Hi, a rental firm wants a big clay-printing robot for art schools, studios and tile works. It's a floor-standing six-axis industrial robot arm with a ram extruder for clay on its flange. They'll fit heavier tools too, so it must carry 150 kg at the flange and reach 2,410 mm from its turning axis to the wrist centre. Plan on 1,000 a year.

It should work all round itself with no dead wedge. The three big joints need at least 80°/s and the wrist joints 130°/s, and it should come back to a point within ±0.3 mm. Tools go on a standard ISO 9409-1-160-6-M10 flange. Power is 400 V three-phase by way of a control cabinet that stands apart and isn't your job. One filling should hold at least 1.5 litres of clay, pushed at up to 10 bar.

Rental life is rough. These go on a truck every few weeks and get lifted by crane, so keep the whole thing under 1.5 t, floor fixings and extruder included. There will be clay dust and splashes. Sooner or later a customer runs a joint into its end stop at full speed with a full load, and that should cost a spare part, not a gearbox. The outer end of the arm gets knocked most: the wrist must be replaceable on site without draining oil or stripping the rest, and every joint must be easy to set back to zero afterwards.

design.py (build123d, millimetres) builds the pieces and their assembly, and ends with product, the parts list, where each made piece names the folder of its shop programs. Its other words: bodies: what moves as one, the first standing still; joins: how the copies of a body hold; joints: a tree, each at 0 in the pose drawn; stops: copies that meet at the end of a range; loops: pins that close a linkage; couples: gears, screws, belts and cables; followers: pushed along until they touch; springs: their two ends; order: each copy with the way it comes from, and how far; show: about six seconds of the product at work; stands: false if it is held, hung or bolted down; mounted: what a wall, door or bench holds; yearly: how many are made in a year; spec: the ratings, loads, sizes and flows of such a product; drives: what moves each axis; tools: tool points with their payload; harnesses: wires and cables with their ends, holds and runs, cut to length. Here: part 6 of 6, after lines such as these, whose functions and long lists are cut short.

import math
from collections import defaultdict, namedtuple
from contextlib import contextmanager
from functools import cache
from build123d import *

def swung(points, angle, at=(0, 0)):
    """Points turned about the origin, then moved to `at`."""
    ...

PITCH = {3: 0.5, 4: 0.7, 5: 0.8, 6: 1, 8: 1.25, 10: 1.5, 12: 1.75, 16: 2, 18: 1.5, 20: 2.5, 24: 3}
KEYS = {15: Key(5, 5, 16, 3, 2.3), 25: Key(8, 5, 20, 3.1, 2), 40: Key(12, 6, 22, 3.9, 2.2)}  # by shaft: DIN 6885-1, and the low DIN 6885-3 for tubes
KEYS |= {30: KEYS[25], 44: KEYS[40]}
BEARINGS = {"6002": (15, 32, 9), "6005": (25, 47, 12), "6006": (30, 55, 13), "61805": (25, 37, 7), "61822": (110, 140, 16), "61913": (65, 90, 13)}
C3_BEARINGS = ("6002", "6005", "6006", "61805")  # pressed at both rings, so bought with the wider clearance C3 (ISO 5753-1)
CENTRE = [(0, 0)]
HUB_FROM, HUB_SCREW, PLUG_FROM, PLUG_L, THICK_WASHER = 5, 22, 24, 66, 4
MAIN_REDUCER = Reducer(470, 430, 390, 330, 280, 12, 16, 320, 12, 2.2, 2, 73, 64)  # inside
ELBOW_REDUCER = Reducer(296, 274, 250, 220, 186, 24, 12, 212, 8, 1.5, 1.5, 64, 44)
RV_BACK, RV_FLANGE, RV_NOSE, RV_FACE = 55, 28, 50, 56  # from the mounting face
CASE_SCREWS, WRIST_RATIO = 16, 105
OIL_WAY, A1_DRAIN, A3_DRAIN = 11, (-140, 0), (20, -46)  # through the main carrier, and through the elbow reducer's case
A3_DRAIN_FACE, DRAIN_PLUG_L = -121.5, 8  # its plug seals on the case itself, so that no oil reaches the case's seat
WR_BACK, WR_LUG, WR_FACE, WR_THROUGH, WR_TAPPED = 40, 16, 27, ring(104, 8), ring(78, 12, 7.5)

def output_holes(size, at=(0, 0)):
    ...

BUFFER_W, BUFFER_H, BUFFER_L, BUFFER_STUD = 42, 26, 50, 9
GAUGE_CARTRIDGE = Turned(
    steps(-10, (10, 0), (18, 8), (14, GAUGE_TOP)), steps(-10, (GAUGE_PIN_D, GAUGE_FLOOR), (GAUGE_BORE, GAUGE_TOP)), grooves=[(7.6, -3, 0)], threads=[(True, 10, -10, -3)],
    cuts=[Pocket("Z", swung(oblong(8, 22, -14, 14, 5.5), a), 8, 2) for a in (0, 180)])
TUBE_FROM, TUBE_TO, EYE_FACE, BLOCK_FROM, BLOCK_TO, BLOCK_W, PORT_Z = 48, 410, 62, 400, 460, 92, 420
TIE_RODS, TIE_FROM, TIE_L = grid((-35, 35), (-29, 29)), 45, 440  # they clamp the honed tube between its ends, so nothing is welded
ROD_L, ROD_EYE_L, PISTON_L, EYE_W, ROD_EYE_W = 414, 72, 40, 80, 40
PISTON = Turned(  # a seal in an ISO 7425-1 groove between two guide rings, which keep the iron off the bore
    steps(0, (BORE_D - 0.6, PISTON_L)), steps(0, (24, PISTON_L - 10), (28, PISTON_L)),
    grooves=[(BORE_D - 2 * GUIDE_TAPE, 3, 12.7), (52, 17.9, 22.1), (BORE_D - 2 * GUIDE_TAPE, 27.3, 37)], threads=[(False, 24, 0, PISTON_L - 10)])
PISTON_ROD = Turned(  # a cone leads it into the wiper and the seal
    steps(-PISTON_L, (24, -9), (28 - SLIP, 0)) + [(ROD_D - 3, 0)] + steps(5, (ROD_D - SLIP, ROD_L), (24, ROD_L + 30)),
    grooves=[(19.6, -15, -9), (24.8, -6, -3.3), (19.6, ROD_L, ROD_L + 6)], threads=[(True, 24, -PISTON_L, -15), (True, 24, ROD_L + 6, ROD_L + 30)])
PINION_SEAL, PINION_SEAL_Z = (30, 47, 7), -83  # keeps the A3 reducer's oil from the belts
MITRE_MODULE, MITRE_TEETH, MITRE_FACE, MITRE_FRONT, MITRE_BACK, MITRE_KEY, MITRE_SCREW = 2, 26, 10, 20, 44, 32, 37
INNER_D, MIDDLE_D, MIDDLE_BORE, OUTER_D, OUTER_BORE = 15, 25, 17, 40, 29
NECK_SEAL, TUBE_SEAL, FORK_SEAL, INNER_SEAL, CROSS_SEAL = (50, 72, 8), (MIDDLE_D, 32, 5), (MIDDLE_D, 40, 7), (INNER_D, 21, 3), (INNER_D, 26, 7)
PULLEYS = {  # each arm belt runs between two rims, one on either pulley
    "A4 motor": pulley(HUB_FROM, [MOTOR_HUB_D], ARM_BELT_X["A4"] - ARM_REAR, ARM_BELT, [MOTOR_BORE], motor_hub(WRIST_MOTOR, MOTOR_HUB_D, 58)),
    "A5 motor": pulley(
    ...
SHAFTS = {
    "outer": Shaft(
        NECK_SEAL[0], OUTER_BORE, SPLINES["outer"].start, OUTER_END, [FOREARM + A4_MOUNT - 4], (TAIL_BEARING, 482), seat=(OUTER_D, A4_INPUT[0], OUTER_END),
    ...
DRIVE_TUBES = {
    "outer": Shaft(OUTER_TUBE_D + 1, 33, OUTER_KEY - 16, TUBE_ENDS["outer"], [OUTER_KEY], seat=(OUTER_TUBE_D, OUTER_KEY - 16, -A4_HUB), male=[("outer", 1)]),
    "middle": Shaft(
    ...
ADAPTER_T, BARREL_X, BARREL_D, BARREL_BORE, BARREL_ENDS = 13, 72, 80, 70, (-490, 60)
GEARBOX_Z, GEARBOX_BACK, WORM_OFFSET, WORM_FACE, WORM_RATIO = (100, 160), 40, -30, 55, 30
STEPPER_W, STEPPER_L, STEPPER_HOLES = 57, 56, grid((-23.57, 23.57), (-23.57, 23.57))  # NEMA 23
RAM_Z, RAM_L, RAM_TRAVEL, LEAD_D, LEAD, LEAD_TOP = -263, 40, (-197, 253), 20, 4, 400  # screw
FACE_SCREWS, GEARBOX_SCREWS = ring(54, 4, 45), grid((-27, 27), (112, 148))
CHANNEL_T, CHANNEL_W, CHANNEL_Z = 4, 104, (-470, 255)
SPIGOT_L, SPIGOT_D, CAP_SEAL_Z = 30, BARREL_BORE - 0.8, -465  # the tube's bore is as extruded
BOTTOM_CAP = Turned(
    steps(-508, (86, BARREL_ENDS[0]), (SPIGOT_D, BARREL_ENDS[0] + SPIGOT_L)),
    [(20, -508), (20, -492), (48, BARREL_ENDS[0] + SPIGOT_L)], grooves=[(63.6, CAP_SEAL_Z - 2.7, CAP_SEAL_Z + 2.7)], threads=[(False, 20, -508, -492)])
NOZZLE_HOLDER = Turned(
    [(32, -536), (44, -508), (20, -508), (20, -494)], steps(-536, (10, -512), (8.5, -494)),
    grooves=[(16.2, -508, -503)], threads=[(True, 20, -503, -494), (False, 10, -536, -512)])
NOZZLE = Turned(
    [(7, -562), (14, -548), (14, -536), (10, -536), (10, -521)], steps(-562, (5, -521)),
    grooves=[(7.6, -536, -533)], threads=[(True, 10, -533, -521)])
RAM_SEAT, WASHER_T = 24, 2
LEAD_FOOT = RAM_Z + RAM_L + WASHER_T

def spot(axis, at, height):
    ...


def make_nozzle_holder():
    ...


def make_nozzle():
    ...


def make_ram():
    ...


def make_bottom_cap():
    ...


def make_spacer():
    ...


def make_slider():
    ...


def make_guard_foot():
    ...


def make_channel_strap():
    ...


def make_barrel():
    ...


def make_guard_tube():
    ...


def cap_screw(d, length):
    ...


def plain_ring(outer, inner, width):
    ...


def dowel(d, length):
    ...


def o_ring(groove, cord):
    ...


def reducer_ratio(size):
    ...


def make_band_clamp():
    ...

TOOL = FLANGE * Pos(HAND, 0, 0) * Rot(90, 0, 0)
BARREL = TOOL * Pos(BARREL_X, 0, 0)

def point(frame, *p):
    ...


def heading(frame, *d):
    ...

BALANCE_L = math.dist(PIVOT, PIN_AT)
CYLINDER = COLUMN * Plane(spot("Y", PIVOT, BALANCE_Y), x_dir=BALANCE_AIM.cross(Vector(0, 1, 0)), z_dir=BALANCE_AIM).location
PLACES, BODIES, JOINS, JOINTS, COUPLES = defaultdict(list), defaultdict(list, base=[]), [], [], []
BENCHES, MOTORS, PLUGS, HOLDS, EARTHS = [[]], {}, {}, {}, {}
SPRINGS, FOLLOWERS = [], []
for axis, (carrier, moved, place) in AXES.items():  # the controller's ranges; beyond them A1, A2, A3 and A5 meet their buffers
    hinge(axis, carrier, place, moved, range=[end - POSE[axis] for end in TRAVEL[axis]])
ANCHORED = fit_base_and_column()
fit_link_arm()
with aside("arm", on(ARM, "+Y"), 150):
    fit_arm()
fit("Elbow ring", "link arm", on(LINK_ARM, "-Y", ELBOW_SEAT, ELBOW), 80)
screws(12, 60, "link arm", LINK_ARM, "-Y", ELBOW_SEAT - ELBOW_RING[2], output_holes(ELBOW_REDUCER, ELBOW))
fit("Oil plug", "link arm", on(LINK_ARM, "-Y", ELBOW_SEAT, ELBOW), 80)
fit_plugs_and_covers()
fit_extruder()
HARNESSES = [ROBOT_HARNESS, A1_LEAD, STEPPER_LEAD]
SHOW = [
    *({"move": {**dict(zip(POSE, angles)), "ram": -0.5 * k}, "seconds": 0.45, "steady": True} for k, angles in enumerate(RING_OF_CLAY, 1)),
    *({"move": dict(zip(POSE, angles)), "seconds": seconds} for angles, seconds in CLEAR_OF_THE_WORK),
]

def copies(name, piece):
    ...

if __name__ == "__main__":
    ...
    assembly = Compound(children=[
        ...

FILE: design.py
        *copies("Slider", make_slider()),  # Slider
        *copies("Cross pin", dowel(5, 28)),  # Cross pin
        *copies("Guard foot", make_guard_foot()),  # Guard foot
        *copies("Guard tube", make_guard_tube()),  # Guard tube
        *copies("Ram washer", plain_ring(24, 8.4, WASHER_T)),  # Ram washer
        *copies("Ram", make_ram()),  # Ram
        *copies("Bonded seal M8", plain_ring(14, 8, 1)),  # Bonded seal M8
        *copies("O-ring 63", o_ring(63.6, 4)),  # O-ring 63
        *copies("Barrel", make_barrel()),  # Barrel
        *copies("Band clamp", make_band_clamp()),  # Band clamp
        *copies("Bottom cap", make_bottom_cap()),  # Bottom cap
        *copies("Nozzle holder", make_nozzle_holder()),  # Nozzle holder
        *copies("Nozzle", make_nozzle()),  # Nozzle
        *copies("Spacer", make_spacer()),  # Spacer
        *copies("Channel strap", make_channel_strap()),  # Channel strap
        *copies("Washer M8", plain_ring(21, 8.4, THICK_WASHER)),  # Washer M8
        *copies("Washer M16", plain_ring(30, 17, THICK_WASHER)),  # Washer M16
        *copies("Screw M3x8", cap_screw(3, 8)),  # Screw M3x8
        *copies("Screw M4x12", cap_screw(4, 12)),  # Screw M4x12
        *copies("Screw M4x16", cap_screw(4, 16)),  # Screw M4x16
        *copies("Screw M5x6", cap_screw(5, 6)),  # Screw M5x6
        *copies("Screw M5x12", cap_screw(5, 12)),  # Screw M5x12
        *copies("Screw M6x8", cap_screw(6, 8)),  # Screw M6x8
        *copies("Screw M6x12", cap_screw(6, 12)),  # Screw M6x12
        *copies("Screw M6x16", cap_screw(6, 16)),  # Screw M6x16
        *copies("Screw M6x20", cap_screw(6, 20)),  # Screw M6x20
        *copies("Screw M6x30", cap_screw(6, 30)),  # Screw M6x30
        *copies("Screw M6x50", cap_screw(6, 50)),  # Screw M6x50
        *copies("Screw M8x12", cap_screw(8, 12)),  # Screw M8x12
        *copies("Screw M8x16", cap_screw(8, 16)),  # Screw M8x16
        *copies("Screw M8x20", cap_screw(8, 20)),  # Screw M8x20
        *copies("Screw M8x22", cap_screw(8, 22)),  # Screw M8x22
        *copies("Screw M8x25", cap_screw(8, 25)),  # Screw M8x25
        *copies("Screw M8x30", cap_screw(8, 30)),  # Screw M8x30
        *copies("Screw M8x35", cap_screw(8, 35)),  # Screw M8x35
        *copies("Screw M8x45", cap_screw(8, 45)),  # Screw M8x45
        *copies("Screw M10x12", cap_screw(10, 12)),  # Screw M10x12
        *copies("Screw M10x25", cap_screw(10, 25)),  # Screw M10x25
        *copies("Screw M10x30", cap_screw(10, 30)),  # Screw M10x30
        *copies("Screw M10x85", cap_screw(10, 85)),  # Screw M10x85
        *copies("Screw M10x180", cap_screw(10, 180)),  # Screw M10x180
        *copies("Screw M12x40", cap_screw(12, 40)),  # Screw M12x40
        *copies("Screw M12x50", cap_screw(12, 50)),  # Screw M12x50
        *copies("Screw M12x60", cap_screw(12, 60)),  # Screw M12x60
        *copies("Screw M16x50", cap_screw(16, 50)),  # Screw M16x50
        *copies("Screw M16x55", cap_screw(16, 55)),  # Screw M16x55
        *copies("Screw M16x65", cap_screw(16, 65)),  # Screw M16x65
        *copies("Screw M16x110", cap_screw(16, 110)),  # Screw M16x110
        *copies("Screw M16x160", cap_screw(16, 160)),  # Screw M16x160
    ])


# ================================================================ Product
ORANGE, BLACK = "#d9601c paint", "black paint"
IRON, ALLOY, STEEL, SHEET, WELDABLE, BAR = "ductile iron", "aluminium A356", "steel C45", "steel DC01", "structural steel S355", "aluminium 6061-T6"


def made(material, finish, *names, **more):
    return {name: {"folder": name.lower().replace(" ", "_"), "material": material, "finish": finish, **more} for name in names}


def thread(male, d, axis, start, end, at=(0, 0), pitch=None):
    return {"male": male, "d": d, "pitch": pitch or PITCH[d], "from": list(spot(axis, at, start)), "to": list(spot(axis, at, end))}


def taps(d, axis, start, end, holes):
    return [thread(False, d, axis, start, end, at) for at in holes]


def lathe_threads(piece):
    return [thread(male, d, "Z", start, end) for male, d, start, end in piece.threads]


def bought(name, material, finish, grams, **more):
    return {"bought": name, "material": material, "finish": finish, "grams": grams, **more}


def motor_pieces(kind, name, grams):
    looks = {
        "case": ("aluminium", "#1e1e20 paint"), "stator": ("steel", "copper"), "rotor": ("steel", "steel"), "brake": ("steel", "blackened steel"),
        "resolver": ("steel", "brass"), "bearing": ("bearing steel", "ground steel"), "socket": ("zinc", BLACK)}
    pieces = {f"{kind} motor {part}": bought(name, *look, g) for (part, look), g in zip(looks.items(), grams)}
    pieces[f"{kind} motor socket"]["threads"] = [thread(True, 23, "X", PLUG_FROM, PLUG_FROM + 10, pitch=1)]
    return pieces


def reducer_pieces(kind, size, torque, grams):
    name = f"two-stage cycloidal reducer {size.flange} with main bearings, {reducer_ratio(size):.1f} to 1, {torque} N m"
    looks = {
        "case": ("steel", "blackened steel"), "carrier": ("steel", "steel"), "crank": ("steel", "ground steel"), "disc": ("bearing steel", "ground steel"),
        "bearing": ("bearing steel", "ground steel"), "seal": ("rubber", "black rubber"), "cover": ("aluminium", "aluminium")}
    pieces = {f"{kind} reducer {part}": bought(name, *look, g) for (part, look), g in zip(looks.items(), grams)}
    pieces[f"{kind} reducer carrier"]["threads"] = taps(size.screw, "Z", RV_FACE, RV_FACE - 26, output_holes(size))
    if size is ELBOW_REDUCER:
        pieces[f"{kind} reducer case"]["threads"] = [thread(False, 10, "Y", A3_DRAIN_FACE, A3_DRAIN_FACE + 11, A3_DRAIN, pitch=1)]
    return pieces


def drive(axis, rated, peak, speed, **more):
    return {"joint": axis, "by": MOTORS[axis], "rated": rated, "peak": peak, "speed": speed, "brake": True, **more}


SCREW_STANDARDS = {"Screw": "ISO4762", "Set screw": "ISO4026", "Button screw": "ISO7380"}
WRIST_REDUCER = f"hollow cycloidal reducer 178 with crossed roller bearing, {WRIST_RATIO} to 1, 600 N m"
WORM_GEARBOX, STEPPER, LEAD_SCREW = "worm gearbox with thrust bearings, 30 to 1, NEMA 23 flange", "stepper motor NEMA 23, 57 x 56, 2.8 A, 1.2 N m", "lead screw Tr20x4, ends machined, with flanged bronze nut"
CRASH_ABSORBER = "crash absorber 50 x 90, 2400 J at 60 kN over 40 mm, single use: aluminium crush tube 45 x 3 with polyurethane pad and steel stud M8"
ROLLER = "eccentric tension roller 60 x 18 on a sealed ball bearing"
MITRE = "hardened mitre gear, module 2, 26 teeth, tapped hub, keyed bore "

product = {
    "name": "Six-axis industrial robot with clay extruder",
    "yearly": 1000,
    "pieces": {
        **made(IRON, ORANGE, "Base", "Column", "Stop dog", "Drag ring"),
        **made(ALLOY, ORANGE, "Link arm", "Cable cover", "Arm", "Neck", "Fork", "Head", "Belt cover", "Board box"),  # heat-treated to T6 before machining
        **made(ALLOY, BLACK, "Inlet box"),
        **made("mild steel S235", "#38383c paint", "Floor plate"),
        **made("mild steel S235", BLACK, "Drum bead", "Gauge post"),
        **made("mild steel S235", "#736d63 paint", "Guard tube", "Guard foot"),
        **made("mild steel S235", "blackened steel", "Channel"),
        **made(SHEET, BLACK, "Drum", "Drum door", "Cable tray", "Inlet box lid", "Guard strap", "Channel strap"),
        **made(SHEET, ORANGE, "Board box lid"),
        **made("FR4", "green plastic", "Resolver board"),
        **made("case-hardening steel 16MnCr5", "steel", "A1 pinion", "A2 pinion", "A3 pinion"),
        **made(STEEL, ORANGE, "Stop block", "Gauge holder", "Trunnion"),
        **made(WELDABLE, ORANGE, "Elbow ring"),
        **made("tool steel O1", "ground steel", "Gauge pin", "Long gauge pin", "Gauge notch"),
        **made("spring steel", "steel", "Gauge spring"),
        **made(WELDABLE, BLACK, "Cylinder tube", "Pivot eye", "Port block", "Manifold"),
        **made(STEEL, BLACK, "Rod eye", threads=taps(24, "Z", ROD_EYE_L, ROD_EYE_L - 35, CENTRE)),
        **made("cast iron", "steel", "Gland"),
        **made("cast iron", "steel", "Piston", threads=lathe_threads(PISTON)),
        **made(STEEL, "chrome", "Piston rod", threads=lathe_threads(PISTON_ROD)),
        **made("alloy steel 42CrMo4", "blackened steel", "Pivot pin", "Link pin", "Tool flange"),
        **made("free-cutting steel 11SMnPb30", "zinc steel", "Gauge cartridge", threads=lathe_threads(GAUGE_CARTRIDGE)),
        **made(STEEL, "steel", "A6 input shaft", *(f"{name[0].upper()}{name[1:]} shaft" for name in SHAFTS)),
        **made(STEEL, "steel", *(f"{name.capitalize()} drive tube" for name in DRIVE_TUBES)),
        **made(STEEL, "blackened steel", "Long cartridge", "Short cartridge", "Coupling", "Seal carrier", "Pulley rim", *(f"{name} pulley" for name in PULLEYS)),
        **made(STEEL, "blackened steel", "Centring ring", "Belt cam"),
        **made(STEEL, "#5a564c paint", "Adapter"),
        **made(BAR, ORANGE, "Head cover"),
        **made(BAR, "aluminium", "Spacer", "Top cap", "Neck cover"),
        **made(BAR, "aluminium", "Bottom cap", threads=lathe_threads(BOTTOM_CAP)),
        **made(BAR, "aluminium", "Barrel"),
        **made("acetal (POM)", "white plastic", "Ram", "Slider"),
        **made("acetal (POM)", "black plastic", "Nozzle holder", threads=lathe_threads(NOZZLE_HOLDER)),
        **made("stainless steel 303", "stainless steel", "Nozzle", threads=lathe_threads(NOZZLE)),
        **motor_pieces("Main", "AC servomotor 190, 24 N m, 3000 rpm, 400 V, with 24 V brake, resolver and PT1000", (5200, 9500, 5400, 2900, 250, 250, 90)),
        **motor_pieces("Wrist", "AC servomotor 142, 9.5 N m, 3000 rpm, 400 V, with 24 V brake, resolver and PT1000", (2700, 4800, 2600, 1300, 150, 120, 90)),
        **reducer_pieces("Main", MAIN_REDUCER, 7000, (30000, 35000, 2400, 7200, 2700, 150)),
        **reducer_pieces("Elbow", ELBOW_REDUCER, 3700, (10500, 15500, 1100, 3100, 1200, 70, 600)),

        "Wrist reducer case": bought(WRIST_REDUCER, "steel", "blackened steel", 2600),
        "Wrist reducer output": bought(WRIST_REDUCER, "steel", "steel", 4600, threads=taps(10, "Z", WR_FACE, WR_FACE - 21, WR_TAPPED)),
        "Wrist reducer input": bought(WRIST_REDUCER, "steel", "ground steel", 700),
        "Wrist reducer cover": bought(WRIST_REDUCER, "steel", "blackened steel", 170),
        "Mitre gear": bought(MITRE + "15", "steel", "steel", 160, threads=taps(5, "Y", -15, -INNER_D / 2, [(0, MITRE_SCREW)])),
        "Hollow mitre gear": bought(MITRE + "25", "steel", "steel", 140, threads=taps(5, "Y", -19, -MIDDLE_D / 2, [(0, MITRE_SCREW)])),
        "Arm belt": bought("timing belt HTD 560-8M-20", "rubber", "black rubber", 65, flexible=True),
        "A5 wrist belt": bought("timing belt HTD 760-8M-15", "rubber", "black rubber", 65, flexible=True),
        "A6 wrist belt": bought("timing belt HTD 632-8M-15", "rubber", "black rubber", 55, flexible=True),
        "Roller hub": bought(ROLLER, "steel", "steel", 120),
        "Roller ring": bought(ROLLER, "steel", "zinc steel", 110),
        "Roller spacer": bought("steel spacer sleeve 8.4 x 20 x 20", "steel", "zinc steel", 40),
        **{
            f"Bearing {name} {side} ring": bought("sealed ball bearing {}{}, {} x {} x {}".format(name, " C3" * (name in C3_BEARINGS), *BEARINGS[name]), "bearing steel", "ground steel", grams * share)
            for name, grams in (("6002", 30), ("6005", 80), ("6006", 120), ("61805", 22), ("61822", 500), ("61913", 220)) for side, share in (("inner", 0.4), ("outer", 0.6))},
        "Shaft seal": bought("rotary shaft seal 150 x 180 x 12, NBR", "rubber NBR", "black rubber", 130),
        **{
            name: bought("rotary shaft seal {} x {} x {}, NBR".format(*size), "rubber NBR", "black rubber", grams)
            for name, size, grams in (
                ("Pinion seal", PINION_SEAL, 14), ("Neck seal", NECK_SEAL, 30), ("Tube seal", TUBE_SEAL, 3), ("Fork seal", FORK_SEAL, 10),
                ("Inner shaft seal", INNER_SEAL, 1), ("Cross shaft seal", CROSS_SEAL, 5))},
        "Seal sleeve": bought("hardened and ground seal wear sleeve 146 x 150 x 20", "bearing steel", "ground steel", 145),
        "Rod wiper": bought("press-in rod wiper 36 x 46 x 7, polyurethane in a steel case", "TPU", "black rubber", 9),
        "Piston seal": bought("hydraulic piston seal 63 x 52 x 4.2, polyurethane slide ring on an NBR energiser, 400 bar", "TPU", "black rubber", 5),
        "Piston guide ring": bought("guide tape 9.5 x 1.5, bronze-filled PTFE, cut off the coil for bore 63", "PTFE", "brown plastic", 8, flexible=True),
        "Rod guide ring": bought("guide tape 9.5 x 1.5, bronze-filled PTFE, cut off the coil for rod 36", "PTFE", "brown plastic", 5, flexible=True),
        "Tie rod": bought("stud bolt M10 x 440, grade 10.9", "steel", "blackened steel", 265, threads=[thread(True, 10, "Z", 0, 20), thread(True, 10, "Z", TIE_L - 25, TIE_L)]),
        "Tie rod nut": {"bought": "ISO4032 M10"},
        "Oil valve": bought("filling and bleeding coupling M12x1.5 with check valve, seal and cap, 630 bar", "steel", "zinc steel", 65, threads=[thread(True, 12, "Z", 0, -10, pitch=1.5)]),
        "Breather": bought("sintered breather filter M8", "bronze", "bronze", 8, threads=[thread(True, 8, "Z", 0, -7)]),
        "Rod seal": bought("hydraulic rod seal 36 x 46 x 7, polyurethane u-cup, 400 bar", "TPU", "black rubber", 5),
        **{f"Bonded seal M{d}": bought(f"self-centring bonded seal M{d}, nitrile lip, 400 bar", "steel", "zinc steel", g) for d, g in ((8, 0.7), (12, 1.5), (18, 3))},
        "O-ring 12": bought("O-ring 12 x 2, NBR", "rubber NBR", "black rubber", 0.2),
        "O-ring 24": bought("O-ring 24 x 2, NBR", "rubber NBR", "black rubber", 0.3),
        "O-ring 59": bought("O-ring 59 x 4, NBR", "rubber NBR", "black rubber", 3),
        "O-ring 68": bought("O-ring 68 x 2, NBR", "rubber NBR", "black rubber", 0.8),
        "O-ring 58": bought("O-ring 58 x 2, NBR", "rubber NBR", "black rubber", 0.7),
        "O-ring 144": bought("O-ring 144 x 3, NBR", "rubber NBR", "black rubber", 4),
        "O-ring 63": bought("O-ring 63 x 4, NBR", "rubber NBR", "black rubber", 3),
        "Bush": bought("wrapped bush 40 x 44 x 40, PTFE lined", "bronze", "bronze", 80),
        "Steady bush": bought("drawn cup needle bearing HK1512, 15 x 21 x 12", "bearing steel", "steel", 11),
        "Circlip": bought("external circlip DIN 471, 40 x 1.75", "spring steel", "blackened steel", 6, flexible=True),
        "Pulley circlip": bought("external circlip DIN 471, 30 x 1.5", "spring steel", "blackened steel", 3.3, flexible=True),
        "Circlip 25": bought("external circlip DIN 471, 25 x 1.2", "spring steel", "blackened steel", 2, flexible=True),
        "Circlip 65": bought("external circlip DIN 471, 65 x 2.5", "spring steel", "blackened steel", 20, flexible=True),
        "Bore circlip": bought("internal circlip DIN 472, 55 x 2", "spring steel", "blackened steel", 9, flexible=True),
        "Mid bush": bought("wrapped bush 15 x 17 x 15, PTFE lined", "bronze", "bronze", 6),
        "Gauge bush": bought("sintered bronze bush 4 x 8 x 4", "bronze", "bronze", 1),
        "Gauge collar": bought("steel spacer sleeve 4 x 7 x 3", "steel", "steel", 0.6),
        **{f"Key {w}": bought(f"parallel key DIN 6885 A {w} x {h} x {length}", "steel", "steel", round(0.007 * w * h * length)) for w, h, length, *_ in KEYS.values()},
        "Accumulator": bought("hydraulic diaphragm accumulator 2.8 L, nitrogen, 210 bar, with burst disc", "steel", BLACK, 6500, threads=[thread(True, 18, "Z", PORT_Z - 18, PORT_Z - 6)]),
        "Pressure gauge": bought("pressure gauge 63, 250 bar, back entry M12x1.5", "stainless steel", "stainless steel", 200, threads=[thread(True, 12, "Z", 0, -11, pitch=1.5)]),
        "Oil plug": bought("magnetic screw plug DIN 908 M18x1.5 with seal", "steel", "zinc steel", 30, threads=[thread(True, 18, "Z", 0, -12)]),
        "Drain plug": bought("magnetic screw plug DIN 908 M10x1 with seal", "steel", "zinc steel", 7, threads=[thread(True, 10, "Z", 0, -DRAIN_PLUG_L, pitch=1)]),
        "Buffer": bought("polyurethane stop buffer 42 x 26 x 50, 92 Shore A, on a steel plate with stud M8", "TPU", "black rubber", 90, threads=[thread(True, 8, "Z", 0, -BUFFER_STUD)]),
        "A1 buffer": bought(CRASH_ABSORBER, "aluminium 6063-T6", "aluminium", 145, threads=[thread(True, 8, "Z", 0, -BUFFER_STUD)]),
        "A1 buffer pad": bought(CRASH_ABSORBER, "TPU", "black rubber", 12),
        "Wrist buffer": bought("polyurethane stop buffer 30 x 25, 92 Shore A, on a steel plate with stud M8", "TPU", "black rubber", 35, threads=[thread(True, 8, "Z", 0, -BUFFER_STUD)]),
        "Arm cap": bought("ribbed sealing cap 90, NBR on a steel core", "rubber NBR", "black rubber", 70),
        "Fork cap": bought("ribbed sealing cap 60, NBR on a steel core", "rubber NBR", "black rubber", 35),
        "Small cap": bought("ribbed sealing cap 32, NBR on a steel core", "rubber NBR", "black rubber", 14),
        "Motor plug": bought("M23 cable plug, 6 pins, 630 V, 28 A", "brass", "steel", 110, threads=[thread(False, 23, "X", PLUG_FROM, PLUG_FROM + 10, pitch=1)]),
        "Resolver plug": bought("M23 signal plug, 12 pins, screen clamped to its shell", "brass", "steel", 100, threads=[thread(False, 23, "X", PLUG_FROM, PLUG_FROM + 10, pitch=1)]),
        "Conduit clamp": bought("conduit clamp 36 with hinged snap lid", "PA6", "black plastic", 70),
        "Cable clamp": bought("cable clamp 38 with hinged snap lid", "PA6", "black plastic", 90),
        "Conduit flange": bought("flanged conduit fitting 36, 20 degrees", "PA6", "black plastic", 60),
        "Outlet grommet": bought("slit cable grommet 44 x 31", "rubber", "black rubber", 25),
        "Inlet grommet": bought("slit lip grommet 76 x 38", "rubber", "black rubber", 50),
        "Grommet": bought("sleeve grommet 76 x 70", "rubber", "black rubber", 28),
        "Wear strip": bought("nylon wear strip 300 x 5, off the coil", "PA6", "black plastic", 2200),
        "Edge trim": bought("clip-on edge trim for 2 mm sheet, with a steel spine", "rubber EPDM", "black rubber", 260),
        "Cable gland": bought("EMC cable gland M12x1.5 with screen contact spring, 3 to 6.5", "brass", "nickel", 14, threads=[thread(True, 12, "Z", 0, -8, pitch=1.5)]),
        "Power inlet": bought("heavy-duty bulkhead inlet, size 24 B, six 6-pin modules and two earth terminals, 830 V, 16 A", "aluminium", "aluminium", 420),
        "Data inlet": bought("M23 panel socket, 6 pins", "brass", "nickel", 60, threads=[thread(True, 20, "Z", 0, -20, pitch=1.5)]),
        "Worm gearbox": bought(WORM_GEARBOX, "aluminium", "aluminium", 800, threads=[
            *taps(6, "Z", GEARBOX_Z[0], GEARBOX_Z[0] + 12, FACE_SCREWS), *taps(6, "Z", GEARBOX_Z[1], GEARBOX_Z[1] - 12, FACE_SCREWS),
            *taps(6, "X", -GEARBOX_BACK, 13 - GEARBOX_BACK, GEARBOX_SCREWS),
            *taps(4, "X", WORM_FACE, WORM_FACE - 9, swung(STEPPER_HOLES, 0, (WORM_OFFSET, sum(GEARBOX_Z) / 2)))]),
        "Worm wheel": bought(WORM_GEARBOX, "bronze", "bronze", 265),
        "Worm": bought(WORM_GEARBOX, "steel", "steel", 70),
        "Stepper": bought(STEPPER, "steel", BLACK, 520),
        "Stepper rotor": bought(STEPPER, "steel", "steel", 200),
        "Lead screw": bought(LEAD_SCREW, "steel", "steel", 1220, threads=taps(8, "Z", LEAD_FOOT, LEAD_FOOT + 18, CENTRE)),
        "Lead nut": bought(LEAD_SCREW, "bronze", "bronze", 140),
        "Band clamp": bought("worm-drive band clip 80 with M8 boss", "stainless steel", "stainless steel", 60, threads=taps(8, "X", ADAPTER_T + CHANNEL_T - BARREL_X, ADAPTER_T + CHANNEL_T - BARREL_X + 12, CENTRE)),
        "Floor anchor": bought("bonded floor anchor M16 with nut and washer", "steel", "zinc steel", 150),
        "Foot bolt": {"bought": "ISO4017 M20x65"},
        "Foot washer": {"bought": "ISO7089 M20"},
        "Ram washer": bought("large washer ISO7093 M8, 24 x 2", "steel", "zinc steel", 6),
        "End washer": bought("large washer ISO7093 M6, 18 x 1.6", "steel", "zinc steel", 3),
        "Clinch nut": {"bought": "CLINCH M6"},
        "Cross pin": {"bought": "ISO2338 5x28"},
        "Dowel": {"bought": "ISO2338 10x20"},
        "Dog dowel": bought("hardened dowel pin ISO 8734 16 x 60", "steel", "ground steel", 95),
        "Washer M8": bought("thick washer DIN 7349 M8, 21 x 4", "steel", "zinc steel", 9),
        "Washer M16": bought("hardened washer EN 14399-6 M16, 30 x 4", "steel", "blackened steel", 15),
        **{name: {"bought": name.replace(kind, standard)} for kind, standard in SCREW_STANDARDS.items() for name in PLACES if name.startswith(kind)},
        **{f"Screw {size}": {"bought": f"ISO4762 {size}", "finish": ORANGE} for size in ("M8x22", "M10x180")},  # painted with the wrist
    },
    "bodies": dict(BODIES),
    "joins": JOINS,
    "joints": JOINTS,
    "couples": COUPLES,
    "followers": FOLLOWERS,
    "springs": SPRINGS,
    "loops": [{"between": ["rod", "link arm"], "at": point(CYLINDER, 0, 0, BALANCE_L), "axis": heading(CYLINDER, 0, 1, 0)}],
    "stops": [
        {"joint": "ram", "at": RAM_TRAVEL[0], "between": ["Ram-1", "Bottom cap-1"]},
        {"joint": "ram", "at": RAM_TRAVEL[1], "between": ["Ram-1", "Top cap-1"]},
    ],
    # Main axes: 24 and 75 N m at the motor through the ratio at 82%; the counterbalance adds to A2. The wrist is limited by its reducers.
    "drives": [
        drive("A1", 3400, 10600, 95),
        drive("A2", 3400, 10600, 95),
        drive("A3", 2980, 9200, 100),
        drive("A4", 600, 1500, 150),
        drive("A5", 600, 1500, 150, **{"with": "A4"}),
        drive("A6", 600, 1500, 170, **{"with": "A4"}),  # this motor turns with A5 too
        {"joint": "ram", "by": MOTORS["ram"], "rated": 4000, "peak": 8000, "speed": 1.5},  # 10 bar on the clay; the driver's current sets the peak
    ],
    "tools": [{"on": "Tool flange-1", "at": point(TOOL, 0, 0, 0), "payload_kg": 150}],
    "harnesses": HARNESSES,
    "order": BENCHES[0],
    "show": SHOW,
    "stands": False,
    "mounted": ANCHORED,
    "spec": {
        "grams": 1230000,
        "volts": 400,
        "mates": [["Tool flange-1", "PCD 160"]],
        "loads": [{"in": "Cylinder tube-1", "bar": 100}, {"in": "Barrel-1", "bar": 10}],
        "flows": [{"of": "clay", "bar": 10, "in": point(BARREL, 0, 0, BARREL_ENDS[0] + SPIGOT_L), "out": point(BARREL, 0, 0, NOZZLE.outside[0][1] + 2), "bore": 4}],
    },
}
